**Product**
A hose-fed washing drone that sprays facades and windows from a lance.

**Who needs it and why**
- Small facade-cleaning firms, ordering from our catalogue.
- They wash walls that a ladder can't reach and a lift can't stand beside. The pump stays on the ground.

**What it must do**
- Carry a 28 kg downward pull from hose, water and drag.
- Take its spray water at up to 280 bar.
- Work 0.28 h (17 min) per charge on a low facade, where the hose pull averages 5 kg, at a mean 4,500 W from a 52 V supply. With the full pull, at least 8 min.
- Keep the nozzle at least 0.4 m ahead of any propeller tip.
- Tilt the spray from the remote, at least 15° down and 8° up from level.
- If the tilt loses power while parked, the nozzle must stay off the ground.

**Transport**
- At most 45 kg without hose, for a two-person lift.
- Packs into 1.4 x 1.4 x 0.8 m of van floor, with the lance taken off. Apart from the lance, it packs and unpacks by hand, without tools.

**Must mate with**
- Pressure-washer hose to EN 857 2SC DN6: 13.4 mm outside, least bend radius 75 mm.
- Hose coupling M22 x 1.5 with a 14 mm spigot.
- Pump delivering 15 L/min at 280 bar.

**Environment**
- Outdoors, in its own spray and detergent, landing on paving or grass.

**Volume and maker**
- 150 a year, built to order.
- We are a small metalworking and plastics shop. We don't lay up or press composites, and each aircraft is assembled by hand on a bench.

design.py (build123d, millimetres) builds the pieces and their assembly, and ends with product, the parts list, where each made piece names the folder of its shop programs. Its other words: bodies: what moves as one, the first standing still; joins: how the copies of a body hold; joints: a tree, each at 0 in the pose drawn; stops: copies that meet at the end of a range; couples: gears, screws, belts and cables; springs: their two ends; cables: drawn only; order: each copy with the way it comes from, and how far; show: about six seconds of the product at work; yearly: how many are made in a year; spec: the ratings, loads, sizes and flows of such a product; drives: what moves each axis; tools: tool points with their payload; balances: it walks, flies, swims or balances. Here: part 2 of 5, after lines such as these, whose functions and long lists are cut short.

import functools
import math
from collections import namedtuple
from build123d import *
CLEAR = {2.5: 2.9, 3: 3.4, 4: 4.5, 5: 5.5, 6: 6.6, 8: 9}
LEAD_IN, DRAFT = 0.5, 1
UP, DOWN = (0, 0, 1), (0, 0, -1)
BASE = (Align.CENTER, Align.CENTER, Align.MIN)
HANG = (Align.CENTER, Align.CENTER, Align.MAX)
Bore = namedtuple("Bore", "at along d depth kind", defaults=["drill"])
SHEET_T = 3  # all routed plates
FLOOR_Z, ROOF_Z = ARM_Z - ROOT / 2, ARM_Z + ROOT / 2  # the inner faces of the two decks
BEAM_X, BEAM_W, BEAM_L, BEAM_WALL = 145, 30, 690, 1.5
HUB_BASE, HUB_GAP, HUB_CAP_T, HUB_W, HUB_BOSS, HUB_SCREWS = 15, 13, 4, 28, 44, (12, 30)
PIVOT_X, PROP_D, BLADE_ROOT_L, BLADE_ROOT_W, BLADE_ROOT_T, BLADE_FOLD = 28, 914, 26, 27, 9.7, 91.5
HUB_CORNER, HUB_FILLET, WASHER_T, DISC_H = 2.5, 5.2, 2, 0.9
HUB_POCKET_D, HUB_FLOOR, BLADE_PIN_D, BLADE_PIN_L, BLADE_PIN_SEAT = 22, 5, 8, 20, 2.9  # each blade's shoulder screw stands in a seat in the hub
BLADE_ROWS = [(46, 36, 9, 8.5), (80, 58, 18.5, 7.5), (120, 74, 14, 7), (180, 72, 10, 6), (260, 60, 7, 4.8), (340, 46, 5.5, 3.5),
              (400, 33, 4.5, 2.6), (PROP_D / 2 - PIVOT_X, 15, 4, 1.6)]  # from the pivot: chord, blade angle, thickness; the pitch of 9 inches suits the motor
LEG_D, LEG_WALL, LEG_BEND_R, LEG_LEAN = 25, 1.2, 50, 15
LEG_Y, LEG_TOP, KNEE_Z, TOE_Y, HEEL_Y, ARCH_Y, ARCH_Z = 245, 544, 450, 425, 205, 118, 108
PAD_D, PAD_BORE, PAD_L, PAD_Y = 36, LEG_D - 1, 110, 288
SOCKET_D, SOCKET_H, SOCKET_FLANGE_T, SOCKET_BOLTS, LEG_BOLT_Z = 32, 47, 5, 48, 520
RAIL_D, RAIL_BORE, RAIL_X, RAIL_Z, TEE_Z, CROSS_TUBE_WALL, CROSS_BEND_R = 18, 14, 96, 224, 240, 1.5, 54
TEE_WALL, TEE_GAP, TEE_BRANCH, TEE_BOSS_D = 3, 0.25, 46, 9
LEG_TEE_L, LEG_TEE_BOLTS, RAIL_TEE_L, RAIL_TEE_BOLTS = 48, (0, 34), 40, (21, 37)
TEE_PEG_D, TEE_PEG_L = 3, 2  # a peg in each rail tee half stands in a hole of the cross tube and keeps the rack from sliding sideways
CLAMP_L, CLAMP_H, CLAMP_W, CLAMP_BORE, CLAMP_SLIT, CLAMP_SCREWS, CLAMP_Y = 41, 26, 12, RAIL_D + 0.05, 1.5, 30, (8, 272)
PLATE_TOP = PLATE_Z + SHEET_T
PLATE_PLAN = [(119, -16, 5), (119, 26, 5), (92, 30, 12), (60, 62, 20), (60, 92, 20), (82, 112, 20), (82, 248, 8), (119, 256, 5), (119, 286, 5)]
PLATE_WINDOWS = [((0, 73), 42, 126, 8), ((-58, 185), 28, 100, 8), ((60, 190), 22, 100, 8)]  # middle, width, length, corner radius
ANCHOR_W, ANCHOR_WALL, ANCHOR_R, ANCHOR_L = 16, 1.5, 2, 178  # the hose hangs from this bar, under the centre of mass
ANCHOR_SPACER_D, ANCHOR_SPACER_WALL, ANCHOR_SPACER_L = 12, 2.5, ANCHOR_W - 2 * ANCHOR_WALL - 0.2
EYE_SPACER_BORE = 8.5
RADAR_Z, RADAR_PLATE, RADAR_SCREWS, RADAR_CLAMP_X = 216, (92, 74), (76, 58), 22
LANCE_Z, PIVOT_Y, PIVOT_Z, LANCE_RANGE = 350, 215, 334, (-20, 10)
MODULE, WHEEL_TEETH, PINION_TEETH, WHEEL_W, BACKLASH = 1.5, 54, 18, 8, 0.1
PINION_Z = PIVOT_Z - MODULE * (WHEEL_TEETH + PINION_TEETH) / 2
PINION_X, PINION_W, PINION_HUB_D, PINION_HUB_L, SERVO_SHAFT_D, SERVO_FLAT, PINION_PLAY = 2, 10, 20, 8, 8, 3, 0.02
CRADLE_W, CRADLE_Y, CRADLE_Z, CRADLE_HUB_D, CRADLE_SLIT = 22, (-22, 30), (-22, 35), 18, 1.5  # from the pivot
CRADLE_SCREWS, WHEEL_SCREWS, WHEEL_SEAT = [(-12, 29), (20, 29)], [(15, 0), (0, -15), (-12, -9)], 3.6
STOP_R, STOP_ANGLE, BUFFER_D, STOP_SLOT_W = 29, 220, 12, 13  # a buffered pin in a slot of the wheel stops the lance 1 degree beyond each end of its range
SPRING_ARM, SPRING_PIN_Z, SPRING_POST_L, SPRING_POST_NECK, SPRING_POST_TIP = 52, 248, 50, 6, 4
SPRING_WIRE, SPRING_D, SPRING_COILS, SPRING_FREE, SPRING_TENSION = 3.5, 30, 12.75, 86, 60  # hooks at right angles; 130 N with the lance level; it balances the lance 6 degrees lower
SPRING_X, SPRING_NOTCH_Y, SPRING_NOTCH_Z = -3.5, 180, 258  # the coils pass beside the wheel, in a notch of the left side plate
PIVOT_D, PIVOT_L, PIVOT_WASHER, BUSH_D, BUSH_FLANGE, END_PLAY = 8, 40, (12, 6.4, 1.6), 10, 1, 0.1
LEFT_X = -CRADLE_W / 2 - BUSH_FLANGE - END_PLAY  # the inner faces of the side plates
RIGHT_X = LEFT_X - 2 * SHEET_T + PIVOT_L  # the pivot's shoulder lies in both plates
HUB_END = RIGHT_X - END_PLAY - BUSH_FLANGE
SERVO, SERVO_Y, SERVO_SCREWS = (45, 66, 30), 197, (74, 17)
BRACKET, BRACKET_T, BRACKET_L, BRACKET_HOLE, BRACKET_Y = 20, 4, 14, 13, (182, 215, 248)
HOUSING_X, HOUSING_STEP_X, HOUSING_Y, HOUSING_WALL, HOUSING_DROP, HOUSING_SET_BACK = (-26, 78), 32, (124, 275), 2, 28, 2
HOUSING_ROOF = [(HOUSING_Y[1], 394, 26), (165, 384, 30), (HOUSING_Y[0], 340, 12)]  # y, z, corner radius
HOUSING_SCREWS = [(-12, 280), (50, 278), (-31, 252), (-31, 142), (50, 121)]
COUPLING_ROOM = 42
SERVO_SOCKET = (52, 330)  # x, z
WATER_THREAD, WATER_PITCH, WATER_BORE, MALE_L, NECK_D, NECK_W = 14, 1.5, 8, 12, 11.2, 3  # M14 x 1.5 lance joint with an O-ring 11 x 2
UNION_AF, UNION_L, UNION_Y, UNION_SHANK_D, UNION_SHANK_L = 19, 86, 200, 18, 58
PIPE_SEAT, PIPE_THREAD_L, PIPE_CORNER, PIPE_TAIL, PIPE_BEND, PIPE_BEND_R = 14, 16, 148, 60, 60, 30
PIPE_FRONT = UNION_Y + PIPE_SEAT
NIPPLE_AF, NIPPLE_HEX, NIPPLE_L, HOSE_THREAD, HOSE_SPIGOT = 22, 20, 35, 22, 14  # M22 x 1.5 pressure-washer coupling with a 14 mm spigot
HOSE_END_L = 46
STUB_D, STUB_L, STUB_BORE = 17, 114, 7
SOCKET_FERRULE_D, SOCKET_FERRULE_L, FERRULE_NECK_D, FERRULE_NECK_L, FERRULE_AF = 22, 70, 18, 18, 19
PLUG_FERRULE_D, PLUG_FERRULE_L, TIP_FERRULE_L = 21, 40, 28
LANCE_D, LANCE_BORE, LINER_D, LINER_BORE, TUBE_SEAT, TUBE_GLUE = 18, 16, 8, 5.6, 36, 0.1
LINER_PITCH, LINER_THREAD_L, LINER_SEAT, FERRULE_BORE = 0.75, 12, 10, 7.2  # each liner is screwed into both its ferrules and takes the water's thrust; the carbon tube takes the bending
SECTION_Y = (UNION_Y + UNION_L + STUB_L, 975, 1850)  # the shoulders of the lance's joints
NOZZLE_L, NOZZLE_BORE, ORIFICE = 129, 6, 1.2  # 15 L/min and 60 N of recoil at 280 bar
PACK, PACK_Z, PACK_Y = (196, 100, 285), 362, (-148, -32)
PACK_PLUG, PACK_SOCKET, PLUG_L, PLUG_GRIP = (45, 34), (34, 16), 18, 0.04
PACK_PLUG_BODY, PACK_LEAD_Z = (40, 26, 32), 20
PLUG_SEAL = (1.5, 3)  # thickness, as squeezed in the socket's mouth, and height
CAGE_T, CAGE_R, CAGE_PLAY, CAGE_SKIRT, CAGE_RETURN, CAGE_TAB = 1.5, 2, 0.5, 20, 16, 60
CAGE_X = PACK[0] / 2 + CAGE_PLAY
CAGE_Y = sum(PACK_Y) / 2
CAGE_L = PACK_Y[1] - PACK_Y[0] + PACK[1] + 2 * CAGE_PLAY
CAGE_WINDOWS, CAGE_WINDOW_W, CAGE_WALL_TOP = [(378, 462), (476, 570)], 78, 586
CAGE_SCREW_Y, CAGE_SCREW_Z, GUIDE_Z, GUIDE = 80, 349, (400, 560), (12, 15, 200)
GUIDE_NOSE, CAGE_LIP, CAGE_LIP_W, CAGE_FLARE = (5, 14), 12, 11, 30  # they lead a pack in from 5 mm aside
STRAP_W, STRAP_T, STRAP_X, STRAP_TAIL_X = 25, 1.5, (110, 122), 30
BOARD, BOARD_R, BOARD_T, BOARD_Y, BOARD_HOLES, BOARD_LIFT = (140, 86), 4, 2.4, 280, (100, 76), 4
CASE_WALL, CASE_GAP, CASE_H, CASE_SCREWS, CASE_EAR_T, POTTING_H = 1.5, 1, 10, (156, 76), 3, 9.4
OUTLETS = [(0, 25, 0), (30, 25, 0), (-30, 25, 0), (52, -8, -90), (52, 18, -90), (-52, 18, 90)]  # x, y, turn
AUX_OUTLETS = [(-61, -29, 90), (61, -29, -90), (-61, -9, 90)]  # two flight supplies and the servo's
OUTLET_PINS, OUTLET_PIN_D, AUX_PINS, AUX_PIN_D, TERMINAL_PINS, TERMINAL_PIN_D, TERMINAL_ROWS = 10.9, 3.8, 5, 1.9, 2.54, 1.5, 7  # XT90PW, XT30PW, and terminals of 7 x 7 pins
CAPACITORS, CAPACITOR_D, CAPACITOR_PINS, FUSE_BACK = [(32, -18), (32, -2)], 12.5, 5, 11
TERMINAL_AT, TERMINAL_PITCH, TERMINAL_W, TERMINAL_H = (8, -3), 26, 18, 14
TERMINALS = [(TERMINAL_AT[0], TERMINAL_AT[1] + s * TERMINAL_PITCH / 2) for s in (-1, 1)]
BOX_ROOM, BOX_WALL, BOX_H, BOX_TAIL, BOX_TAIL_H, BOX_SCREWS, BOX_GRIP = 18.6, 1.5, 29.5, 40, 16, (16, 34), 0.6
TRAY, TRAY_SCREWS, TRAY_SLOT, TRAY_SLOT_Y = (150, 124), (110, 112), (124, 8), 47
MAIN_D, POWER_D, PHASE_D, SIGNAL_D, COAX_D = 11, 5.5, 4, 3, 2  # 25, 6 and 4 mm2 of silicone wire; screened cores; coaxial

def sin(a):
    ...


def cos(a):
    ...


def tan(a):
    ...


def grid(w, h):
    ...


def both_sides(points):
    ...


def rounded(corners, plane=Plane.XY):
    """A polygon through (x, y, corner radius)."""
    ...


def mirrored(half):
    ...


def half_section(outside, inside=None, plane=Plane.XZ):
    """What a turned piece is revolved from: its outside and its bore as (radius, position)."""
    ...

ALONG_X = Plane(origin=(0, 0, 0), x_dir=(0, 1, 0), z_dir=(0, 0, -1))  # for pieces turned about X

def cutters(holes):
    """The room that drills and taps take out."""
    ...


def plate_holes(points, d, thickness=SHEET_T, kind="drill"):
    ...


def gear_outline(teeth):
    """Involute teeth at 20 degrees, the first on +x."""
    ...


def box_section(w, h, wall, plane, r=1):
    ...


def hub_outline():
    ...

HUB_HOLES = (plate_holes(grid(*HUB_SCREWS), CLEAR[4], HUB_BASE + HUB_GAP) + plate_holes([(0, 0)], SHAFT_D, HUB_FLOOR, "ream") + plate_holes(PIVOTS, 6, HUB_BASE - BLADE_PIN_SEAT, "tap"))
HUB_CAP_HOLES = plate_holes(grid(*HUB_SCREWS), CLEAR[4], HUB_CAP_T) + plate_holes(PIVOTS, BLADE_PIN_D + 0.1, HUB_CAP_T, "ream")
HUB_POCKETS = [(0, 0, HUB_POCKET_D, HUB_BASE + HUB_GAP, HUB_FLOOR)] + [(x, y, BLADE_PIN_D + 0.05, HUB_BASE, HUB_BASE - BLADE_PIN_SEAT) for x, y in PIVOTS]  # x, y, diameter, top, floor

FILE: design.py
def make_propeller_hub():
    with BuildPart() as hub:
        extrude(hub_outline(), HUB_BASE)
        with BuildSketch():  # the boss spaces the cap, and stops the blades as they fold
            RectangleRounded(HUB_W, HUB_BOSS, HUB_CORNER)
        extrude(amount=HUB_BASE + HUB_GAP)
        for x, y, d, top, floor in HUB_POCKETS:
            with Locations((x, y, floor)):
                Cylinder(d / 2, top - floor, align=BASE, mode=Mode.SUBTRACT)
        add(cutters(HUB_HOLES), mode=Mode.SUBTRACT)
    return hub.part


def make_hub_cap():
    with BuildPart() as cap:
        extrude(hub_outline(), HUB_CAP_T)
        add(cutters(HUB_CAP_HOLES), mode=Mode.SUBTRACT)
    return cap.part


def blade_section(x, chord, angle, thick, hand, camber=0.04):
    """A cambered aerofoil with a blunt trailing edge; the leading edge is the higher one."""
    points = []
    for a in range(-160, 161, 20):
        u = (1 - cos(a)) / 2
        along, up = (0.42 - u) * chord, thick / 2 * sin(a) * (1.08 - 0.62 * u * u) + camber * chord * (4 * u * (1 - u) - 0.7)
        points.append((hand * (along * cos(angle) - up * sin(angle)), along * sin(angle) + up * cos(angle)))
    with BuildSketch(Plane.YZ.offset(x)) as sketch:
        with BuildLine():
            Spline(*points)
            Line(points[-1], points[0])
        make_face()
    return sketch.sketch


def make_blade(hand):
    """hand: 1 turns anticlockwise, seen from above."""
    with BuildPart() as blade:
        with BuildSketch():
            Circle(BLADE_ROOT_W / 2)
            Rectangle(BLADE_ROOT_L, BLADE_ROOT_W, align=(Align.MIN, Align.CENTER))
        extrude(amount=BLADE_ROOT_T / 2, both=True)
        loft([blade_section(BLADE_ROOT_L, BLADE_ROOT_W - 5, 0, BLADE_ROOT_T - 1.5, hand, 0), *[blade_section(*row, hand) for row in BLADE_ROWS]])
        Hole((BLADE_PIN_D + 0.1) / 2)
    return blade.part


# ================================================================ landing gear
def on_leg_plane(y, z):
    return Vector(BEAM_X + (KNEE_Z - z) * tan(LEG_LEAN), y, z)


LEG_HALF = [Vector(BEAM_X, LEG_Y, LEG_TOP), on_leg_plane(LEG_Y, KNEE_Z), on_leg_plane(TOE_Y, PAD_D / 2), on_leg_plane(HEEL_Y, PAD_D / 2), on_leg_plane(ARCH_Y, ARCH_Z)]
LEG_PATH = LEG_HALF + [Vector(p.X, -p.Y, p.Z) for p in LEG_HALF[::-1]]
LEG_WAY = (LEG_HALF[2] - LEG_HALF[1]).normalized()
TEE_AT = LEG_HALF[1] + LEG_WAY * ((TEE_Z - KNEE_Z) / LEG_WAY.Z)
BRANCH = Vector(-cos(LEG_LEAN), 0, -sin(LEG_LEAN))
LEG_TEES = [Plane(Vector(TEE_AT.X, s * TEE_AT.Y, TEE_Z), x_dir=(way := Vector(LEG_WAY.X, s * LEG_WAY.Y, LEG_WAY.Z)), z_dir=way.cross(BRANCH)).location for s in (1, -1)]


def through(place, y, d, width):
    """A bolt hole along a tee's z, through a tube of that width."""
    return Bore(tuple((place * Pos(0, y, width / 2)).position), tuple(-Plane(place).z_dir), d, width)


FRAME_HOLES = [through(t, LEG_TEE_BOLTS[0], CLEAR[4], LEG_D) for t in LEG_TEES] + [Bore((BEAM_X + LEG_D / 2, s * LEG_Y, LEG_BOLT_Z), (-1, 0, 0), CLEAR[4], LEG_D) for s in (1, -1)]


def bent_tube(path, radius, d, bore):
    with BuildPart() as tube:
        with BuildLine():
            FilletPolyline(*path, radius=radius)
        with BuildSketch(Plane(path[0], z_dir=path[1] - path[0])):
            Circle(d / 2)
            Circle(bore / 2, mode=Mode.SUBTRACT)
        sweep()
    return tube.part


def make_landing_frame():
    with BuildPart() as frame:
        add(bent_tube(LEG_PATH, LEG_BEND_R, LEG_D, LEG_D - 2 * LEG_WALL))
        add(cutters(FRAME_HOLES), mode=Mode.SUBTRACT)
    return frame.part


def make_sleeve(d, bore, length):
    with BuildPart() as sleeve:
        Cylinder(d / 2, length, align=BASE)
        Hole(bore / 2)
    return sleeve.part


def make_foot_pad():
    return make_sleeve(PAD_D, PAD_BORE, PAD_L)


SOCKET_SEAT, SOCKET_BORE, SOCKET_DRAIN, SOCKET_FLANGE = FLOOR_Z - SHEET_T - LEG_TOP, LEG_D + 0.2, 20, (SOCKET_D + 2, SOCKET_BOLTS + 16)
SOCKET_HOLES = (plate_holes([(0, s * SOCKET_BOLTS / 2) for s in (1, -1)], CLEAR[5], SOCKET_FLANGE_T)
                + [Bore((SOCKET_D / 2, 0, FLOOR_Z - SHEET_T - LEG_BOLT_Z), (-1, 0, 0), CLEAR[4], SOCKET_D)])


def make_leg_socket():
    """Drawn mouth up; z = 0 lies on the deck."""
    with BuildPart() as socket:
        with BuildSketch():
            RectangleRounded(*SOCKET_FLANGE, 8)
        extrude(amount=SOCKET_FLANGE_T)
        Cylinder(SOCKET_D / 2, SOCKET_H, align=BASE)
        with Locations((0, 0, SOCKET_H)):
            CounterBoreHole(SOCKET_DRAIN / 2, SOCKET_BORE / 2, SOCKET_H - SOCKET_SEAT)
        chamfer(socket.edges().group_by(Axis.Z)[-1].sort_by(SortBy.RADIUS)[0], LEAD_IN)
        add(cutters(SOCKET_HOLES), mode=Mode.SUBTRACT)
    return socket.part


CROSS_TUBE_END = TEE_AT + BRANCH * (LEG_D / 2 + 1)
CROSS_TUBE_BEND_X = TEE_AT.X - (TEE_Z - RAIL_Z) / tan(LEG_LEAN)
CROSS_TUBE_PATH = [Vector(CROSS_TUBE_END.X, 0, CROSS_TUBE_END.Z - RAIL_Z), Vector(CROSS_TUBE_BEND_X, 0, 0), Vector(-CROSS_TUBE_BEND_X, 0, 0), Vector(-CROSS_TUBE_END.X, 0, CROSS_TUBE_END.Z - RAIL_Z)]
CROSS_TUBE_HOLES = [through(Pos(0, 0, -RAIL_Z) * turn * Pos(0, -s * TEE_AT.Y, 0) * t, LEG_TEE_BOLTS[1], CLEAR[4], RAIL_D) for turn, t, s in [(Rot(0, 0, 0), LEG_TEES[0], 1), (Rot(0, 0, 180), LEG_TEES[1], -1)]]
CROSS_TUBE_HOLES += [through(Pos(s * RAIL_X, 0), 0, CLEAR[TEE_PEG_D], RAIL_D) for s in (1, -1)]  # for the rail tees' pegs


def make_cross_tube():
    with BuildPart() as tube:
        add(bent_tube(CROSS_TUBE_PATH, CROSS_BEND_R, RAIL_D, RAIL_D - 2 * CROSS_TUBE_WALL))
        add(cutters(CROSS_TUBE_HOLES), mode=Mode.SUBTRACT)
    return tube.part


def tee_seat(main, y):
    """The height of the boss under a bolt."""
    return (RAIL_D if y else main) / 2 + TEE_WALL + 0.5


def tee_tubes(main, length, wall):
    """The main tube along x and the branch along y, thicker by the wall."""
    with BuildPart() as tubes:
        Cylinder(main / 2 + wall, length, rotation=(0, 90, 0))
        Cylinder(RAIL_D / 2 + wall - (0.02 if main == RAIL_D and wall else 0), TEE_BRANCH, rotation=(-90, 0, 0), align=BASE)
    return tubes.part


def tee_half(main, length, bolts):
    with BuildPart() as half:
        add(tee_tubes(main, length, TEE_WALL))
        for y in bolts:
            with BuildSketch(Plane.XY.offset(tee_seat(main, y))):
                with Locations((0, y)):
                    Circle(TEE_BOSS_D / 2)
            extrude(amount=-4, taper=-3)
        add(tee_tubes(main, length, 0), mode=Mode.SUBTRACT)
        with Locations(*[(0, y) for y in bolts]):
            Hole(CLEAR[4] / 2)
        split(bisect_by=Plane.XY.offset(TEE_GAP))
    return half.part


def make_leg_tee_half():
    return tee_half(LEG_D, LEG_TEE_L, LEG_TEE_BOLTS)


def make_rail_tee_half():
    with BuildPart() as half:
        add(tee_half(RAIL_D, RAIL_TEE_L, RAIL_TEE_BOLTS))
        with BuildSketch(Plane.XY.offset(RAIL_D / 2 - TEE_PEG_L)):
            Circle(TEE_PEG_D / 2)
        extrude(amount=TEE_PEG_L + TEE_WALL / 2, taper=-DRAFT)
        chamfer(half.faces().sort_by_distance((0, 0, 0))[0].edges(), LEAD_IN)
    return half.part


RAIL_L = 2 * round(TEE_AT.Y - RAIL_D / 2 - 1)


def make_rail():
    with BuildPart() as rail:
        Cylinder(RAIL_D / 2, RAIL_L, rotation=(90, 0, 0))
        Cylinder(RAIL_BORE / 2, RAIL_L, rotation=(90, 0, 0), mode=Mode.SUBTRACT)
        with Locations(*[(0, s * (TEE_AT.Y - y)) for y in RAIL_TEE_BOLTS for s in (1, -1)]):
            Hole(CLEAR[4] / 2, RAIL_D)
    return rail.part


CLAMP_AT = both_sides([(CLAMP_SCREWS / 2, 0)])
CLAMP_HOLES = ([Bore((x, 0, CLAMP_H / 2), DOWN, CLEAR[4], depth) for (x, _), depth in zip(CLAMP_AT, [(CLAMP_H + CLAMP_SLIT) / 2, CLAMP_H])]
               + [Bore((CLAMP_SCREWS / 2, 0, -CLAMP_SLIT / 2), DOWN, 4, (CLAMP_H - CLAMP_SLIT) / 2, "tap")]
               + [Bore((0, CLAMP_W / 2, 0), (0, -1, 0), CLAMP_BORE, CLAMP_W, "ream")])


def make_tube_clamp():
    with BuildPart() as clamp:
        with BuildSketch(Plane.XZ):
            RectangleRounded(CLAMP_L, CLAMP_H, 2)
            with Locations((CLAMP_L / 2, 0)):
                Rectangle(CLAMP_L, CLAMP_SLIT, mode=Mode.SUBTRACT)
        extrude(amount=CLAMP_W / 2, both=True)
        add(cutters(CLAMP_HOLES), mode=Mode.SUBTRACT)
    return clamp.part


RADAR_CLAMP_HOLES = [Bore((x, 0, CLAMP_H / 2), DOWN, CLEAR[4], CLAMP_H / 2) for x, _ in CLAMP_AT]


def clamp_half_outline():
    with BuildSketch() as sketch:
        RectangleRounded(CLAMP_L, CLAMP_H, 2)
        Circle(CLAMP_BORE / 2, mode=Mode.SUBTRACT)
        split(bisect_by=Plane.XZ.offset(-CLAMP_SLIT / 2), keep=Keep.BOTTOM)
    return sketch.sketch


def make_radar_clamp_half():
    with BuildPart() as half:
        extrude(Plane.XZ * clamp_half_outline(), CLAMP_W / 2, both=True)
        add(cutters(RADAR_CLAMP_HOLES), mode=Mode.SUBTRACT)
    return half.part


ANCHOR_AT, CLAMP_BOLT_AT = [both_sides([(RAIL_X - CLAMP_SCREWS / 2, y)]) for y in CLAMP_Y]
ANCHOR_HOLES = [Bore((x, 0, ANCHOR_W / 2), DOWN, CLEAR[d], ANCHOR_W) for x, d in [(0, 8), *[(x, 4) for x, _ in ANCHOR_AT]]]


def make_anchor_bar():
    """Takes the hose's weight straight to the rails' clamps: 61 MPa under 28 kg, and 186 MPa if the hose snags at full thrust."""
    with BuildPart() as bar:
        extrude(box_section(ANCHOR_W, ANCHOR_W, ANCHOR_WALL, Plane.YZ, ANCHOR_R), ANCHOR_L / 2, both=True)
        add(cutters(ANCHOR_HOLES), mode=Mode.SUBTRACT)
    return bar.part


def make_anchor_spacer():
    """Slides into the bar and takes a bolt's clamping force."""
    return make_sleeve(ANCHOR_SPACER_D, ANCHOR_SPACER_D - 2 * ANCHOR_SPACER_WALL, ANCHOR_SPACER_L)


def make_eye_spacer():
    """The same for the hose eye's thicker screw."""
    return make_sleeve(ANCHOR_SPACER_D, EYE_SPACER_BORE, ANCHOR_SPACER_L)


# ================================================================ rack and lance drive
CLAMP_SCREW_AT = both_sides([(RAIL_X + x, y) for x, _ in CLAMP_AT for y in CLAMP_Y])
BRACKET_X = (LEFT_X, RIGHT_X + SHEET_T)  # the faces that the angle brackets lie on
BRACKET_SCREW_AT = [(x + BRACKET_HOLE, y) for x in BRACKET_X for y in BRACKET_Y]
PAYLOAD_PLATE_HOLES = plate_holes(CLAMP_SCREW_AT + BRACKET_SCREW_AT, CLEAR[4]) + plate_holes(HOUSING_SCREWS, CLEAR[3])


def flat_plate(corners, holes, windows=()):
    with BuildPart() as plate:
        extrude(rounded(corners), SHEET_T)
        for at, w, h, r in windows:
            with BuildSketch():
                with Locations(at):
                    RectangleRounded(w, h, r)
            extrude(amount=SHEET_T, mode=Mode.SUBTRACT)
        add(cutters(holes), mode=Mode.SUBTRACT)
    return plate.part


def oblong(w, h, r):
    return mirrored([(w / 2, -h / 2, r), (w / 2, h / 2, r)])


def make_payload_plate():
    return flat_plate(mirrored(PLATE_PLAN), PAYLOAD_PLATE_HOLES, PLATE_WINDOWS)


# The side plates are drawn flat: x is the aircraft's y, and y its z.
STOP_AT, SPRING_Y = (PIVOT_Y + STOP_R * cos(STOP_ANGLE), PIVOT_Z + STOP_R * sin(STOP_ANGLE)), PIVOT_Y - SPRING_ARM
PLATE_PINS = [(PIVOT_Y, PIVOT_Z), STOP_AT, (SPRING_Y, SPRING_PIN_Z)]
SERVO_AT = [(SERVO_Y + y, PINION_Z + z) for y, z in grid(*SERVO_SCREWS)]
LEFT_PLATE_HOLES = plate_holes([(y, PLATE_TOP + BRACKET_HOLE) for y in BRACKET_Y], CLEAR[4]) + plate_holes(PLATE_PINS, PIVOT_D + 0.05, kind="ream")
RIGHT_PLATE_HOLES = LEFT_PLATE_HOLES + plate_holes(SERVO_AT, CLEAR[4]) + plate_holes([(PIVOT_Y, PINION_Z)], 14)
SIDE_PLATE_PLAN = [(151, PLATE_TOP, 2), (262, PLATE_TOP, 2), (262, 310, 15), (PIVOT_Y + 18, PIVOT_Z + 16, 12), (PIVOT_Y - 18, PIVOT_Z + 16, 12), (151, 304, 12)]


def make_left_side_plate():
    back, shoulder, _ = SIDE_PLATE_PLAN[-1]
    notch = [(SPRING_NOTCH_Y, shoulder + SPRING_NOTCH_Y - back, 12), (SPRING_NOTCH_Y, SPRING_NOTCH_Z, 6), (back, SPRING_NOTCH_Z, 2)]
    return flat_plate(SIDE_PLATE_PLAN[:-1] + notch, LEFT_PLATE_HOLES)


def make_right_side_plate():
    return flat_plate(SIDE_PLATE_PLAN, RIGHT_PLATE_HOLES)


RADAR_PLATE_HOLES = plate_holes(grid(*RADAR_SCREWS), CLEAR[3]) + plate_holes([(x, RAIL_Z - RADAR_Z + y) for x, y in grid(2 * RADAR_CLAMP_X, CLAMP_SCREWS)], CLEAR[4])
TRAY_HOLES = plate_holes(grid(*TRAY_SCREWS), CLEAR[3])


def make_radar_plate():
    return flat_plate(oblong(*RADAR_PLATE, 5), RADAR_PLATE_HOLES)


def make_avionics_plate():
    return flat_plate(oblong(*TRAY, 6), TRAY_HOLES, [((0, s * TRAY_SLOT_Y), *TRAY_SLOT, 3.5) for s in (1, -1)])


BRACKET_HOLES = [Bore((BRACKET_HOLE, 0, 0), UP, 4, BRACKET_T, "tap"), Bore((0, 0, BRACKET_HOLE), (1, 0, 0), 4, BRACKET_T, "tap")]


def make_angle_bracket():
    with BuildPart() as bracket:
        with BuildSketch(Plane.XZ):
            Polygon((0, 0), (BRACKET, 0), (BRACKET, BRACKET_T), (BRACKET_T, BRACKET_T), (BRACKET_T, BRACKET), (0, BRACKET), align=None)
        extrude(amount=BRACKET_L / 2, both=True)
        add(cutters(BRACKET_HOLES), mode=Mode.SUBTRACT)
    return bracket.part


COUNTERBORE, CRADLE_SEAT = 8, 4.5 - CRADLE_W / 2  # for the heads of the pinch screws and the wheel's screws
CRADLE_HOLES = ([Bore((HUB_END, 0, 0), (-1, 0, 0), BUSH_D, HUB_END + CRADLE_W / 2, "ream"), Bore((0, CRADLE_Y[1], LANCE_Z - PIVOT_Z), (0, -1, 0), UNION_SHANK_D + 0.05, CRADLE_Y[1] - CRADLE_Y[0], "ream"),
                 Bore((SPRING_X, CRADLE_Y[0], 0), (0, 1, 0), PIVOT_D, -CRADLE_Y[0] - 2)]
                + [Bore((CRADLE_W / 2, y, z), (-1, 0, 0), 4, 10, "blind") for y, z in WHEEL_SCREWS]
                + [Bore((-CRADLE_W / 2, y, z), (1, 0, 0), CLEAR[4], CRADLE_W / 2) for y, z in CRADLE_SCREWS]
                + [Bore((CRADLE_SLIT / 2, y, z), (1, 0, 0), 4, (CRADLE_W - CRADLE_SLIT) / 2, "tap") for y, z in CRADLE_SCREWS])


def cradle_outline():
    return rounded([(CRADLE_Y[0], CRADLE_Z[0], 22), (CRADLE_Y[1], CRADLE_Z[0], 22), (CRADLE_Y[1], CRADLE_Z[1], 3), (CRADLE_Y[0], CRADLE_Z[1], 3)], Plane.YZ)


def make_lance_cradle():
    """The origin is on the pivot."""
    with BuildPart() as cradle:
        extrude(cradle_outline(), CRADLE_W / 2, both=True)
        with BuildSketch(Plane.YZ):
            Circle(CRADLE_HUB_D / 2 - 0.02)
        extrude(amount=HUB_END)
        with Locations((0, 0, LANCE_Z - PIVOT_Z)):
            Box(CRADLE_SLIT, 100, 40, align=BASE, mode=Mode.SUBTRACT)
        with BuildSketch(Plane.YZ.offset(CRADLE_SEAT)):
            with Locations(*CRADLE_SCREWS):
                Circle(COUNTERBORE / 2)
        extrude(amount=-CRADLE_W / 2, mode=Mode.SUBTRACT)
        add(cutters(CRADLE_HOLES), mode=Mode.SUBTRACT)
    return cradle.part


WHEEL_HOLES = plate_holes(WHEEL_SCREWS, CLEAR[4], WHEEL_W)


def wheel_slots():
    """The stop pin stands in the first; the others lighten the wheel."""
    with BuildSketch() as sketch:
        with BuildLine(mode=Mode.PRIVATE):
            path = CenterArc((0, 0), STOP_R, STOP_ANGLE - LANCE_RANGE[1], LANCE_RANGE[1] - LANCE_RANGE[0])
        with PolarLocations(0, 3):
            SlotArc(path, STOP_SLOT_W)
    return sketch.sketch


def make_gear_wheel():
    with BuildPart() as wheel:
        extrude(gear_outline(WHEEL_TEETH), WHEEL_W)
        Hole(CRADLE_HUB_D / 2)
        extrude(wheel_slots(), WHEEL_W, dir=UP, mode=Mode.SUBTRACT)
        with Locations(*[(x, y, WHEEL_SEAT) for x, y in WHEEL_SCREWS]):
            Cylinder(COUNTERBORE / 2, WHEEL_W, align=BASE, mode=Mode.SUBTRACT)
        add(cutters(WHEEL_HOLES), mode=Mode.SUBTRACT)
    return wheel.part


SPRING_ENDS = (SPRING_PIN_Z - (PIVOT_D + SPRING_WIRE) / 2, PIVOT_Z + (SPRING_POST_NECK + SPRING_WIRE) / 2)
SPRING_L = SPRING_ENDS[1] - SPRING_ENDS[0]


def make_balance_spring():
    r, loop = (SPRING_D - SPRING_WIRE) / 2, (SPRING_FREE - (SPRING_COILS + 1) * SPRING_WIRE) / 2
    with BuildPart() as spring:
        with Locations((0, 0, loop)):
            add(make_sleeve(SPRING_D, SPRING_D - 2 * SPRING_WIRE, SPRING_L - 2 * loop))
        with Locations(Pos(0, 0, r) * Rot(90, 0, 0), Pos(0, 0, SPRING_L - r) * Rot(0, 90, 0)):
            Torus(r, SPRING_WIRE / 2)
        Cylinder(SPRING_D, SPRING_L, align=BASE, mode=Mode.INTERSECT)
    return spring.part


def make_spring_post():
    """DIN 1469 C: z = 0 is the neck for the spring's hook; the ridges beside its grooves swell the far end."""
    r, end = PIVOT_D / 2, SPRING_POST_L - SPRING_POST_TIP
    with BuildPart() as post:
        revolve(half_section([(r - LEAD_IN, -SPRING_POST_TIP), (r, LEAD_IN - SPRING_POST_TIP), (r, end - 15), (r + 0.03, end - 14), (r + 0.03, end - 1), (r - LEAD_IN, end)]), Axis.Z)
        Torus(SPRING_POST_NECK / 2 + 2, 2, mode=Mode.SUBTRACT)
    return post.part


PINION_HOLES = [Bore((PINION_HUB_D / 2, 0, PINION_HUB_L / 2), (-1, 0, 0), 4, PINION_HUB_D / 2 - SERVO_FLAT, "tap")]


def flatted(play):
    """The section of the servo's shaft, whose flat carries the torque."""
    with BuildSketch() as sketch:
        Circle(SERVO_SHAFT_D / 2 + play)
        split(bisect_by=Plane.YZ.offset(SERVO_FLAT + play), keep=Keep.BOTTOM)
    return sketch.sketch


def make_pinion():
    with BuildPart() as pinion:
        Cylinder(PINION_HUB_D / 2, PINION_HUB_L, align=BASE)
        extrude(Pos(0, 0, PINION_HUB_L) * gear_outline(PINION_TEETH), PINION_W)
        extrude(flatted(PINION_PLAY), PINION_HUB_L + PINION_W, mode=Mode.SUBTRACT)
        add(cutters(PINION_HOLES), mode=Mode.SUBTRACT)
    return pinion.part


def make_servo_case():
    """z = 0 is the mounting face; the shaft stands on the origin and points to -z."""
    with BuildPart() as case:
        with Locations((SERVO_Y - PIVOT_Y, 0)):
            Box(SERVO[1], SERVO[2], SERVO[0], align=BASE)
            fillet(case.edges().filter_by(Axis.Z), 4)
            Box(SERVO_SCREWS[0] + 10, SERVO[2], 7, align=BASE)
            with Locations(*grid(*SERVO_SCREWS)):
                Hole(2)
        Cylinder(SERVO_SHAFT_D / 2, 12, align=BASE, mode=Mode.SUBTRACT)
    return case.part


def make_servo_shaft():
    reach = RIGHT_X + SHEET_T - PINION_X
    with BuildPart() as shaft:
        extrude(Pos(0, 0, -reach) * flatted(0), reach - SHEET_T)
        with Locations((0, 0, -SHEET_T)):
            Cylinder(SERVO_SHAFT_D / 2 - 0.01, SHEET_T + 12, align=BASE)
    return shaft.part


def housing_block(inset):
    """A tall, narrow part over the gears beside a low, wide one over the servo; both have draft."""
    with BuildPart() as block:
        for x0, x1, drop, set_back in [(HOUSING_X[0], HOUSING_STEP_X, 0, 0), (HOUSING_X[0] + 10, HOUSING_X[1], HOUSING_DROP, HOUSING_SET_BACK)]:
            lean = lambda z: inset + (z - PLATE_TOP) * tan(DRAFT)
            side = [(HOUSING_Y[0], PLATE_TOP, 0), (HOUSING_Y[1], PLATE_TOP, 0), *[(y, z - drop - inset, r - inset) for y, z, r in HOUSING_ROOF]]
            side = [(min(max(y, HOUSING_Y[0] + set_back + lean(z)), HOUSING_Y[1] - set_back - lean(z)), z, r) for y, z, r in side]
            with BuildPart() as part:
                extrude(rounded(side, Plane.YZ.offset(x0)), x1 - x0)
                extrude(rounded([(x + s * lean(z), z, 0) for x, s, z in [(x0, 1, 0), (x1, -1, 0), (x1, -1, 500), (x0, 1, 500)]], Plane.XZ), -300, mode=Mode.INTERSECT)
                cheeks = part.faces().sort_by(Axis.X)
                fillet([e for e in cheeks[0].edges() + cheeks[-1].edges() if e.center().Z > PLATE_TOP + 1], 6 - inset)
    return block.part


def coupling_slot():
    """The hose coupling swings in this opening at the back."""
    with BuildPart() as slot:
        extrude(rounded(mirrored([(19, PLATE_TOP - 12, 10), (19, PLATE_TOP + 156, 10)]), Plane.XZ.offset(10 - HOUSING_Y[0])), -10 - COUPLING_ROOM)
    return slot.part


LANCE_SLOT_Z, LANCE_SLOT, SERVO_SOCKET_HOLE = LANCE_Z - 5, (68, 26), (16.4, 8.4)
HOUSING_HOLES = [Bore((x, y, PLATE_TOP + SHEET_T), DOWN, CLEAR[3], SHEET_T) for x, y in HOUSING_SCREWS]


def housing_moulding():
    with BuildPart() as moulding:
        add(housing_block(0))
        with BuildSketch(Plane.XY.offset(PLATE_TOP)):  # screw feet
            with Locations(*HOUSING_SCREWS):
                RectangleRounded(16, 14, 4)
        extrude(amount=SHEET_T)
        add(housing_block(HOUSING_WALL), mode=Mode.SUBTRACT)
        add(cutters(HOUSING_HOLES), mode=Mode.SUBTRACT)
    return moulding.part


def make_drive_housing():
    with BuildPart() as housing:
        add(housing_moulding())
        add(coupling_slot(), mode=Mode.SUBTRACT)
        with BuildSketch(Plane.XZ.offset(10 - HOUSING_Y[1])):  # the lance swings in the slot, and the servo's socket sits in the window
            with Locations((0, LANCE_SLOT_Z)):
                SlotOverall(*LANCE_SLOT, 90)
            with Locations(SERVO_SOCKET):
                RectangleRounded(*SERVO_SOCKET_HOLE, 2.2)
        extrude(amount=-15, mode=Mode.SUBTRACT)
    return housing.part


def make_servo_plug():
    """A panel socket with its angled plug; z = 0 is the housing's face."""
    with BuildPart() as plug:
        Box(16, 8, 8, align=HANG)
        fillet(plug.edges().filter_by(Axis.Z), 2.2)
        Box(24, 14, 3, align=BASE)
        with Locations((0, 6, 3)):
            Box(16, 24, 10, align=BASE)
        with Locations((0, -6, 3)):  # the socket's shelf
            Box(24, 2, 12, align=BASE)
        with BuildSketch(Plane.XZ):  # the seam between socket and plug
            with Locations((0, 3)):
                Rectangle(18, 11, align=(Align.CENTER, Align.MIN))
                Rectangle(15, 9.5, align=(Align.CENTER, Align.MIN), mode=Mode.SUBTRACT)
        extrude(amount=-1, mode=Mode.SUBTRACT)
    return plug.part


# ================================================================ water path; turned pieces point along +z with the flow, but the hose nipple against it
TAIL_WAY = Vector(0, -cos(PIPE_BEND), -sin(PIPE_BEND))
PIPE_PATH = [Vector(0, PIPE_FRONT, LANCE_Z), Vector(0, PIPE_CORNER, LANCE_Z), Vector(0, PIPE_CORNER, LANCE_Z) + TAIL_WAY * PIPE_TAIL]
MOUTH_D, FEMALE_L, FEMALE_DRILLED, PIPE_DRILLED = 14.4, 14, 18, 20
CORE_R = (WATER_THREAD - WATER_PITCH) / 2


def make_swing_pipe():
    return bent_tube(PIPE_PATH, PIPE_BEND_R, WATER_THREAD, WATER_BORE)


def male_end(z, way=1):
    """From a shoulder at z: the O-ring's neck, then the thread."""
    return [(r, z + way * t) for r, t in [(NECK_D / 2, 0), (NECK_D / 2, NECK_W), (WATER_THREAD / 2, NECK_W), (WATER_THREAD / 2, MALE_L - 1), (WATER_THREAD / 2 - 1, MALE_L)]]


def female_end(bore):
    """From a face at z = 0: the O-ring's seat, the thread, and the tap drill's point."""
    return [(MOUTH_D / 2 + 0.4, 0), (MOUTH_D / 2, 0.4), (MOUTH_D / 2, NECK_W), (WATER_THREAD / 2, NECK_W), (WATER_THREAD / 2, FEMALE_L), (CORE_R, FEMALE_L), (CORE_R, FEMALE_DRILLED),
            (bore / 2, FEMALE_DRILLED + (CORE_R - bore / 2) / tan(59))]


def pipe_end(bore):
    """From a face at z = 0: the thread that takes the swing pipe, and the tap drill's point."""
    return [(WATER_THREAD / 2 + 0.4, 0), (WATER_THREAD / 2, 0.4), (WATER_THREAD / 2, PIPE_THREAD_L), (CORE_R, PIPE_THREAD_L), (CORE_R, PIPE_DRILLED),
            (bore / 2, PIPE_DRILLED + (CORE_R - bore / 2) / tan(59))]


def over_corners(af):
    return round(af / cos(30) / 2 + 0.1, 1)


def from_end(length, line):
    return [(r, length - z) for r, z in line[::-1]]


UNION_OUT = [(UNION_SHANK_D / 2 - LEAD_IN, 0), (UNION_SHANK_D / 2, LEAD_IN), (UNION_SHANK_D / 2, UNION_SHANK_L), (UNION_AF / 2 - 0.3, UNION_SHANK_L), (over_corners(UNION_AF), UNION_SHANK_L + 1.5),
             (over_corners(UNION_AF), UNION_L - 1.5), (UNION_AF / 2 - 0.3, UNION_L)]
UNION_IN = [*pipe_end(WATER_BORE), *from_end(UNION_L, female_end(WATER_BORE))]
NIPPLE_OUT = [(NIPPLE_AF / 2 - 0.3, 0), (over_corners(NIPPLE_AF), 1.5), (over_corners(NIPPLE_AF), NIPPLE_HEX), (HOSE_THREAD / 2 - 1.2, NIPPLE_HEX), (HOSE_THREAD / 2 - 1.2, NIPPLE_HEX + NECK_W),
              (HOSE_THREAD / 2, NIPPLE_HEX + NECK_W), (HOSE_THREAD / 2, NIPPLE_L - 1), (HOSE_THREAD / 2 - 1, NIPPLE_L)]
NIPPLE_IN = [*pipe_end(WATER_BORE), (WATER_BORE / 2, NIPPLE_L - 10), (HOSE_SPIGOT / 2 + 0.05, NIPPLE_L - 10), (HOSE_SPIGOT / 2 + 0.05, NIPPLE_L - 0.6), (HOSE_SPIGOT / 2 + 0.65, NIPPLE_L)]
STUB_OUT = [*male_end(0, -1)[::-1], (STUB_D / 2, 0), (STUB_D / 2, STUB_L), *male_end(STUB_L)]
STUB_IN = [(STUB_BORE / 2, -MALE_L), (STUB_BORE / 2, STUB_L + MALE_L)]
FLATS_L = FERRULE_NECK_L + 14


def tube_seat(depth):
    """From a ferrule's mouth at z = 0: the carbon tube's seat, down to the liner's thread."""
    r = LANCE_D / 2 + TUBE_GLUE
    return [(r + 0.4, 0), (r, 0.4), (r, depth), (LINER_D / 2, depth)]

def plug_ferrule_out(length):
    return [(PLUG_FERRULE_D / 2 - 0.3, -length), (PLUG_FERRULE_D / 2, 0.3 - length), (PLUG_FERRULE_D / 2, -2), (PLUG_FERRULE_D / 2 - 2, 0), *male_end(0)]


SOCKET_FERRULE_OUT = [(FERRULE_NECK_D / 2 - 0.3, 0), (FERRULE_NECK_D / 2, 0.3), (FERRULE_NECK_D / 2, FERRULE_NECK_L - 3), (SOCKET_FERRULE_D / 2, FERRULE_NECK_L + 1),
                      (SOCKET_FERRULE_D / 2, SOCKET_FERRULE_L - 0.5), (SOCKET_FERRULE_D / 2 - 0.5, SOCKET_FERRULE_L)]
SOCKET_FLOOR = SOCKET_FERRULE_L - TUBE_SEAT
SOCKET_FERRULE_IN = [*female_end(FERRULE_BORE), (FERRULE_BORE / 2, SOCKET_FLOOR - LINER_THREAD_L), (LINER_D / 2, SOCKET_FLOOR - LINER_THREAD_L), *from_end(SOCKET_FERRULE_L, tube_seat(TUBE_SEAT))]


def turned_hexagon(outside, inside, af, length):
    with BuildPart() as fitting:
        revolve(half_section(outside, inside), Axis.Z)
        with BuildSketch():
            Circle(af)
            RegularPolygon(af / 2, 6, major_radius=False, mode=Mode.SUBTRACT)
        extrude(amount=length, mode=Mode.SUBTRACT)
    return fitting.part


def make_outlet_union():
    """The cradle clamps its shank; the pipe goes in at z = 0, and the lance at the far end."""
    return turned_hexagon(UNION_OUT, UNION_IN, UNION_AF, UNION_L)


def make_inlet_nipple():
    """Drawn against the flow: the pipe goes in at z = 0, and the hose at the far end."""
    return turned_hexagon(NIPPLE_OUT, NIPPLE_IN, NIPPLE_AF, NIPPLE_HEX)


def make_lance_stub():
    with BuildPart() as stub:
        revolve(half_section(STUB_OUT, STUB_IN), Axis.Z)
    return stub.part


def make_socket_ferrule():
    with BuildPart() as ferrule:
        revolve(half_section(SOCKET_FERRULE_OUT, SOCKET_FERRULE_IN), Axis.Z)
        with Locations(*both_sides([(FERRULE_AF / 2 + 2, 0)])):  # spanner flats
            Box(4, SOCKET_FERRULE_D, FLATS_L, align=BASE, mode=Mode.SUBTRACT)
    return ferrule.part


def plug_ferrule(length):
    bore = [*[(r, z - length) for r, z in tube_seat(length - LINER_THREAD_L)], (LINER_D / 2, 0), (FERRULE_BORE / 2, 0), (FERRULE_BORE / 2, MALE_L)]
    with BuildPart() as ferrule:
        revolve(half_section(plug_ferrule_out(length), bore), Axis.Z)
    return ferrule.part


def make_plug_ferrule():
    return plug_ferrule(PLUG_FERRULE_L)


def make_tip_ferrule():
    return plug_ferrule(TIP_FERRULE_L)


LANCE_TUBE_L = [b - a - SOCKET_FLOOR - LINER_THREAD_L for a, b in zip(SECTION_Y, SECTION_Y[1:])]
LINER_L = [length + 2 * LINER_SEAT for length in LANCE_TUBE_L]


def liner(length):
    with BuildPart() as tube:
        add(make_sleeve(LINER_D, LINER_BORE, length))
        chamfer(tube.edges().filter_by(GeomType.CIRCLE).group_by(SortBy.RADIUS)[-1], LEAD_IN)
    return tube.part


def make_short_liner():
    return liner(LINER_L[0])


def make_long_liner():
    return liner(LINER_L[1])


def make_nozzle_body():
    outside = [(8.5, 0), (9, 0.5), (9, 14), (over_corners(19), 14), (over_corners(19), 33), (8, 33), (8, 110), (5, 112)]
    with BuildPart() as body:
        revolve(half_section(outside, [*female_end(NOZZLE_BORE), (NOZZLE_BORE / 2, 104), (ORIFICE / 2, 109), (ORIFICE / 2, 112)]), Axis.Z)
        with BuildSketch(Plane.XY.offset(14)):
            Circle(19)
            RegularPolygon(19 / 2, 6, major_radius=False, mode=Mode.SUBTRACT)
        extrude(amount=19, mode=Mode.SUBTRACT)
    return body.part


def make_nozzle_grip():
    outside = [(13.5, 33), (15, 42), (15, 84), (14, 87), (15.2, 89), (15.2, 91), (12.8, 93), (12.5, NOZZLE_L - 3), (10.5, NOZZLE_L)]
    with BuildPart() as grip:
        revolve(half_section(outside, [(8.05, 33), (8.05, 114), (9, NOZZLE_L)]), Axis.Z)
        with Locations((0, 0, 35)):
            with PolarLocations(15.5, 8):
                Box(4, 6, 48, align=BASE, mode=Mode.SUBTRACT)
    return grip.part


def make_hose_end():
    """Spigot, swivel nut with its ribbed grip, and crimped sleeve; z = 0 lies on the nipple's end."""
    outside = [(15, -11), (17, -9), (17, 14), (11, 24), (8, 24), (8, HOSE_END_L)]
    inside = [(HOSE_THREAD / 2, -11), (HOSE_THREAD / 2, 0), (HOSE_SPIGOT / 2, 0), (HOSE_SPIGOT / 2, -3), (5.35, -3), (5.35, -5.6), (HOSE_SPIGOT / 2, -5.6), (HOSE_SPIGOT / 2, -9), (3, -9), (3, HOSE_END_L)]
    with BuildPart() as end:
        revolve(half_section(outside, inside), Axis.Z)
        with PolarLocations(18.5, 10):
            Cylinder(3.5, 50, mode=Mode.SUBTRACT)
    return end.part


# ================================================================ batteries and their cage
CAGE_BOTTOM, CAGE_TOP, CAGE_TAB_END = PACK_Z - CAGE_SKIRT - CAGE_T, ROOF_Z + CAGE_T, BEAM_X + BEAM_W / 2
CAGE_TAB_Y = [y - CAGE_Y for y in PACK_Y]
CAGE_RETURN_Z = (PACK_Z + 4, CAGE_WALL_TOP - 6)
CAGE_HOLES = [(s * CAGE_SCREW_Y, CAGE_SCREW_Z) for s in (1, -1)] + [(0, z) for z in GUIDE_Z]
STRAP_SLOT = (STRAP_W + 1, 4)


def flange_section(leg, plane):
    """A bend and the leg beyond it: the sheet comes along +x with its inside on y = 0, and turns up."""
    with BuildSketch(plane) as sketch:
        with Locations((0, CAGE_R)):
            Circle(CAGE_R + CAGE_T)
            Circle(CAGE_R, mode=Mode.SUBTRACT)
            Rectangle(10, 10, align=(Align.MIN, Align.MAX), mode=Mode.INTERSECT)
        with Locations((CAGE_R, CAGE_R)):
            Rectangle(CAGE_T, leg - CAGE_R, align=(Align.MIN, Align.MIN))
    return sketch.sketch


def lip_section(plane):
    """The sheet comes along +x with its outside on y = 0, and flares towards +y."""
    bend = lambda r, a: (r * sin(a), CAGE_R - r * cos(a))
    with BuildSketch(plane) as sketch:
        with BuildLine():
            arcs = [ThreePointArc(*[bend(r, a) for a in (0, CAGE_FLARE / 2, CAGE_FLARE)]) for r in (CAGE_R, CAGE_R + CAGE_T)]
            Line(arcs[0] @ 0, arcs[1] @ 0)
            Polyline(arcs[0] @ 1, *[arc @ 1 + (arc % 1) * CAGE_LIP for arc in arcs], arcs[1] @ 1)
        make_face()
        Rectangle(CAGE_T, CAGE_T, align=(Align.MAX, Align.MAX))
    return sketch.sketch


def make_cage_side():
    flat = CAGE_L / 2 - CAGE_R
    with BuildPart() as side:
        with BuildSketch(Plane.YZ.offset(CAGE_X)):
            with Locations((0, CAGE_BOTTOM)):
                Rectangle(2 * flat, CAGE_WALL_TOP - CAGE_BOTTOM, align=(Align.CENTER, Align.MIN))
            with Locations(*[(y, CAGE_WALL_TOP) for y in CAGE_TAB_Y]):
                Rectangle(CAGE_TAB, ROOF_Z - CAGE_R - CAGE_WALL_TOP, align=(Align.CENTER, Align.MIN))
            for z0, z1 in CAGE_WINDOWS:
                with Locations(*[(y, (z0 + z1) / 2) for y in CAGE_TAB_Y]):
                    RectangleRounded(CAGE_WINDOW_W, z1 - z0, 5, mode=Mode.SUBTRACT)
            with Locations(*CAGE_HOLES):
                Circle(CLEAR[4] / 2, mode=Mode.SUBTRACT)
        extrude(amount=CAGE_T)
        for y in CAGE_TAB_Y:  # the tabs that hang on the beam
            extrude(flange_section(CAGE_TAB_END - CAGE_X - CAGE_T, Plane((CAGE_X + CAGE_T, y, ROOF_Z - CAGE_R), x_dir=UP, z_dir=(0, 1, 0))), CAGE_TAB / 2, both=True)
        for s in (1, -1):  # the returns that guide the packs' corners
            extrude(flange_section(CAGE_RETURN, Plane((CAGE_X, s * flat, sum(CAGE_RETURN_Z) / 2), x_dir=(0, s, 0), z_dir=(0, 0, s))), (CAGE_RETURN_Z[1] - CAGE_RETURN_Z[0]) / 2, both=True)
            lip = Plane((CAGE_X - CAGE_RETURN + CAGE_LIP_W / 2, s * (CAGE_L / 2 + CAGE_T), CAGE_RETURN_Z[1] + CAGE_T), x_dir=UP, z_dir=(-s, 0, 0))
            extrude(lip_section(lip), CAGE_LIP_W / 2, both=True)
        with BuildSketch(Plane.XY.offset(ROOF_Z)):
            with Locations(*[(BEAM_X, y) for y in CAGE_TAB_Y]):
                Circle(CLEAR[4] / 2)
            with Locations(*[(x, y) for x in STRAP_X for y in CAGE_TAB_Y]):
                SlotOverall(*STRAP_SLOT, 90)
        extrude(amount=CAGE_T, mode=Mode.SUBTRACT)
    return side.part


FLOOR_FLAT = (CAGE_X - CAGE_T - CAGE_R, CAGE_L / 2 - CAGE_R)  # half sizes between the bends
FLOOR_RELIEF, FLOOR_WINDOW = 4, (140, 56)


def make_cage_floor():
    """Drawn upside down, as it is bent: the packs stand on z = -CAGE_T."""
    a, b = FLOOR_FLAT
    with BuildPart() as floor:
        with BuildSketch():
            Rectangle(2 * a, 2 * b)
            with Locations(*[(0, y) for y in CAGE_TAB_Y]):
                RectangleRounded(*FLOOR_WINDOW, 10, mode=Mode.SUBTRACT)
        extrude(amount=-CAGE_T)
        for turn, reach, half in [(0, a, b), (90, b, a), (180, a, b), (270, b, a)]:
            way = Vector(cos(turn), sin(turn), 0)
            extrude(flange_section(CAGE_SKIRT, Plane(way * reach, x_dir=way, z_dir=way.cross(Vector(UP)))), half - FLOOR_RELIEF, both=True)
        with BuildSketch(Plane.YZ):
            with Locations(*both_sides([(CAGE_SCREW_Y, PACK_Z - CAGE_T - CAGE_SCREW_Z)])):
                Circle(CLEAR[4] / 2)
        extrude(amount=CAGE_X, both=True, mode=Mode.SUBTRACT)
    return floor.part


GUIDE_HOLES = [Bore((0, 0, z - sum(GUIDE_Z) / 2), (-1, 0, 0), 4, GUIDE[0], "tap") for z in GUIDE_Z]
GUIDE_SIDE = [(GUIDE[1] / 2, -GUIDE[2] / 2, 0), (GUIDE[1] / 2, GUIDE[2] / 2 - GUIDE_NOSE[1], 0), (GUIDE[1] / 2 - GUIDE_NOSE[0], GUIDE[2] / 2, 0)]


def make_battery_guide():
    with BuildPart() as guide:
        extrude(rounded(mirrored(GUIDE_SIDE), Plane.YZ), -GUIDE[0])
        add(cutters(GUIDE_HOLES), mode=Mode.SUBTRACT)
    return guide.part


def make_battery():
    w, d, h = PACK
    with BuildPart() as pack:
        Box(w, d, h, align=BASE)
        fillet(pack.edges().filter_by(Axis.Z), 6)
        chamfer(pack.edges().group_by(Axis.Z)[-1], 4)
        with Locations((0, 0, 16)):  # ribbed faces
            with GridLocations(9, d, 19, 2):
                Box(4, 2, h - 66, align=BASE, mode=Mode.SUBTRACT)
        with BuildSketch(Plane.XY.offset(h - 42)):  # the seam under the lid
            Rectangle(w + 2, d + 2)
            RectangleRounded(w - 2, d - 2, 5, mode=Mode.SUBTRACT)
        extrude(amount=1.5, mode=Mode.SUBTRACT)
        with Locations((*PACK_PLUG, h)):  # socket
            Box(*PACK_SOCKET, 12, align=HANG, mode=Mode.SUBTRACT)
        with BuildSketch(Plane.YZ):  # handle
            with Locations((0, h)):
                add(rounded(mirrored([(42, 0, 0), (34, 48, 18)])))
                add(rounded(mirrored([(31, 0, 0), (25, 37, 10)])), mode=Mode.SUBTRACT)
        extrude(amount=9, both=True)
    return pack.part


def make_battery_plug():
    with BuildPart() as plug:
        Box(*PACK_PLUG_BODY, align=BASE)
        fillet(plug.edges().filter_by(Axis.Y).group_by(Axis.Z)[-1], 6)
        Box(*[size - 2 * PLUG_SEAL[0] for size in PACK_SOCKET], 11, align=HANG)
        with Locations((0, 0, -PLUG_SEAL[1])):  # below the seal
            Box(*[size + PLUG_GRIP for size in PACK_SOCKET], 11 - PLUG_SEAL[1], align=HANG)
    return plug.part


def make_plug_seal():
    """Lies round the plug in the socket's mouth."""
    with BuildPart() as seal:
        Box(*PACK_SOCKET, PLUG_SEAL[1], align=HANG)
        Box(*[size - 2 * PLUG_SEAL[0] for size in PACK_SOCKET], PLUG_SEAL[1], align=HANG, mode=Mode.SUBTRACT)
    return seal.part


def make_battery_strap():
    """Over the pack; each end goes round the bar between two slots of the cage, and back up onto the strap, where 90 mm of hook meet loop."""
    top, x, t = PACK_Z + PACK[2], PACK[0] / 2, STRAP_T
    near, far = STRAP_X[0] + STRAP_SLOT[1] / 2, STRAP_X[1] - STRAP_SLOT[1] / 2
    meet = ((x + near + t) / 2, (top + CAGE_TOP) / 2)
    half = [(x - 4, top), (x, top - 2), (near - t, CAGE_TOP + 2), (near - t, ROOF_Z - t), (far + t, ROOF_Z - t), (far + t, CAGE_TOP + 2), (meet[0] + t, meet[1] + 1),
            (x + 2 * t, top), (x - 3, top + 2 * t), (STRAP_TAIL_X, top + 2 * t), (STRAP_TAIL_X, top + t), (0, top + t), (0, top)]
    with BuildPart() as strap:
        with BuildSketch(Plane.XZ):
            Polygon(*half, align=None)
            Polygon((near, ROOF_Z), (far, ROOF_Z), (far, CAGE_TOP + 1.5), meet, (near, CAGE_TOP + 2.5), align=None, mode=Mode.SUBTRACT)
            mirror(about=Plane.YZ)
        extrude(amount=STRAP_W / 2, both=True)
    return strap.part


# ================================================================ electrics
FUSES = [(x + FUSE_BACK * sin(turn), y + AUX_PINS / 2 * sin(turn)) for x, y, turn in AUX_OUTLETS]


def make_distribution_board():
    with BuildPart() as board:
        with BuildSketch():
            RectangleRounded(*BOARD, BOARD_R)
            with Locations(*grid(*BOARD_HOLES)):
                Circle(1.6, mode=Mode.SUBTRACT)
            with Locations(*[(x + s * OUTLET_PINS / 2 * cos(turn), y + s * OUTLET_PINS / 2 * sin(turn)) for x, y, turn in OUTLETS for s in (1, -1)]):
                Circle(OUTLET_PIN_D / 2, mode=Mode.SUBTRACT)
            with Locations(*[(x, y + s * AUX_PINS / 2) for x, y, _ in AUX_OUTLETS for s in (1, -1)]):
                Circle(AUX_PIN_D / 2, mode=Mode.SUBTRACT)
            with Locations(*TERMINALS):
                with GridLocations(TERMINAL_PINS, TERMINAL_PINS, TERMINAL_ROWS, TERMINAL_ROWS):
                    Circle(TERMINAL_PIN_D / 2, mode=Mode.SUBTRACT)
        extrude(amount=BOARD_T)
    return board.part


XT90, XT30 = (20.8, 10.4, 24.6, 12), (10.2, 5.2, 14, 6)  # width, height, reach from the pins, depth that mates


def make_outlet(w, h, reach, depth):
    with BuildPart() as outlet:
        with Locations((0, (reach - 2.5) / 2)):
            Box(w, reach + 2.5, h, align=BASE)
        extrude(plug_key(w - 2, h - 2, Plane.XZ.offset(-reach).shift_origin((0, reach, h / 2))), depth, mode=Mode.SUBTRACT)
    return outlet.part


def plug_key(w, h, plane):
    """The keyed outline of an XT plug."""
    with BuildSketch(plane) as sketch:
        Polygon((-w / 2, -h / 2), (w / 2 - h / 3, -h / 2), (w / 2, -h / 6), (w / 2, h / 6), (w / 2 - h / 3, h / 2), (-w / 2, h / 2), align=None)
    return sketch.sketch


def make_plug(w, h, reach, depth):
    mouth = Plane.XZ.offset(-reach).shift_origin((0, reach, h / 2))
    with BuildPart() as plug:
        extrude(plug_key(w, h, mouth), -PLUG_L)
        extrude(plug_key(w - 2 + PLUG_GRIP, h - 2 + PLUG_GRIP, mouth), depth - 0.5)
    return plug.part


def make_battery_terminal():
    with BuildPart() as terminal:
        Box(TERMINAL_W, TERMINAL_W, TERMINAL_H, align=BASE)
        Hole(8 / 2)
    return terminal.part


LUG_T, LUG_W, BARREL_D, BARREL_L, TERMINAL_WASHER = 3, 16, 10, 15, (18, 8.4, 2)
LUG_BARREL = Plane((11, 0, BARREL_D / 2), z_dir=(1, 0, 0))
BOX_SPLIT, BOX_OUTSIDE = TERMINAL_H + BARREL_D / 2, (BOX_ROOM + 2 * BOX_WALL, TERMINAL_PITCH + BOX_ROOM + 2 * BOX_WALL)


def make_cable_lug():
    with BuildPart() as lug:
        with BuildSketch():
            Circle(LUG_W / 2)
            Rectangle(LUG_BARREL.origin.X + 1, BARREL_D - 1, align=(Align.MIN, Align.CENTER))
            Circle(TERMINAL_WASHER[1] / 2, mode=Mode.SUBTRACT)
        extrude(amount=LUG_T)
        with BuildSketch(LUG_BARREL):
            Circle(BARREL_D / 2 - 0.1)
        extrude(amount=BARREL_L)
    return lug.part


def terminal_housing(keep, screw_hole):
    """A room of its own for each pole, with a channel that keeps the lug from turning and a rib that grips the lead. It parts on the leads' level."""
    with BuildPart() as box:
        with BuildSketch():
            RectangleRounded(*BOX_OUTSIDE, BOX_WALL)
        extrude(amount=BOX_H)
        with BuildSketch(Plane.YZ):
            with Locations((0, BOX_SPLIT)):
                SlotCenterToCenter(TERMINAL_PITCH, BOX_TAIL_H)
        extrude(amount=BOX_TAIL)
        for y in (TERMINAL_PITCH / 2, -TERMINAL_PITCH / 2):
            with Locations((0, y)):
                Box(BOX_ROOM, BOX_ROOM, BOX_H - BOX_WALL, align=BASE, mode=Mode.SUBTRACT)
            with Locations((0, y, TERMINAL_H - 0.4)):  # the lug's neck
                Box(LUG_BARREL.origin.X + 1.5, BARREL_D - 0.4, LUG_T + 1, align=(Align.MIN, Align.CENTER, Align.MIN), mode=Mode.SUBTRACT)
            r, rib = MAIN_D / 2 + 0.1, BOX_SCREWS[1]
            channel = [(r, 0), (r, rib - 1.5), ((MAIN_D - BOX_GRIP) / 2, rib), (r, rib + 1.5), (r, BOX_TAIL)]
            revolve(Pos(0, y, BOX_SPLIT) * half_section(channel, plane=ALONG_X), Axis((0, y, BOX_SPLIT), (1, 0, 0)), mode=Mode.SUBTRACT)
        with Locations(*[(x, 0, BOX_SPLIT) for x in BOX_SCREWS]):
            Hole(screw_hole / 2)
        split(bisect_by=Plane.XY.offset(BOX_SPLIT), keep=keep)
    return box.part


def make_terminal_box():
    return terminal_housing(Keep.BOTTOM, 2.3)


def make_terminal_lid():
    return terminal_housing(Keep.TOP, CLEAR[3])


def board_outline(out):
    with BuildSketch() as sketch:
        RectangleRounded(BOARD[0] + 2 * out, BOARD[1] + 2 * out, BOARD_R + out)
    return sketch.sketch


def outlet_plan(play):
    """What the outlets cover of the board's top."""
    with BuildSketch(Plane.XY.offset(BOARD_LIFT + BOARD_T)) as sketch:
        for (w, _, reach, _), outlets in [(XT90, OUTLETS), (XT30, AUX_OUTLETS)]:
            with Locations(*[Pos(x, y) * Rot(0, 0, turn) * Pos(0, reach) for x, y, turn in outlets]):
                Rectangle(w + play, reach + 2.5, align=(Align.CENTER, Align.MAX))
    return sketch.sketch


def make_board_case():
    """The board stands on four pegs and is potted in; the outlets' mouths look out through notches."""
    with BuildPart() as case:
        extrude(board_outline(CASE_GAP + CASE_WALL), CASE_H)
        with BuildSketch():  # screw ears
            with GridLocations(0, CASE_SCREWS[1], 1, 2):
                SlotCenterToCenter(CASE_SCREWS[0], 10)
        extrude(amount=CASE_EAR_T)
        extrude(Pos(0, 0, CASE_WALL) * board_outline(CASE_GAP), CASE_H, mode=Mode.SUBTRACT)
        extrude(outlet_plan(0.5), CASE_H, mode=Mode.SUBTRACT)
        with Locations(*grid(*BOARD_HOLES)):
            Cylinder(3.5, BOARD_LIFT, align=BASE)
            Cylinder(1.35, BOARD_LIFT + BOARD_T, align=BASE)
        add(cutters(plate_holes(grid(*CASE_SCREWS), CLEAR[3], CASE_EAR_T)), mode=Mode.SUBTRACT)
    return case.part
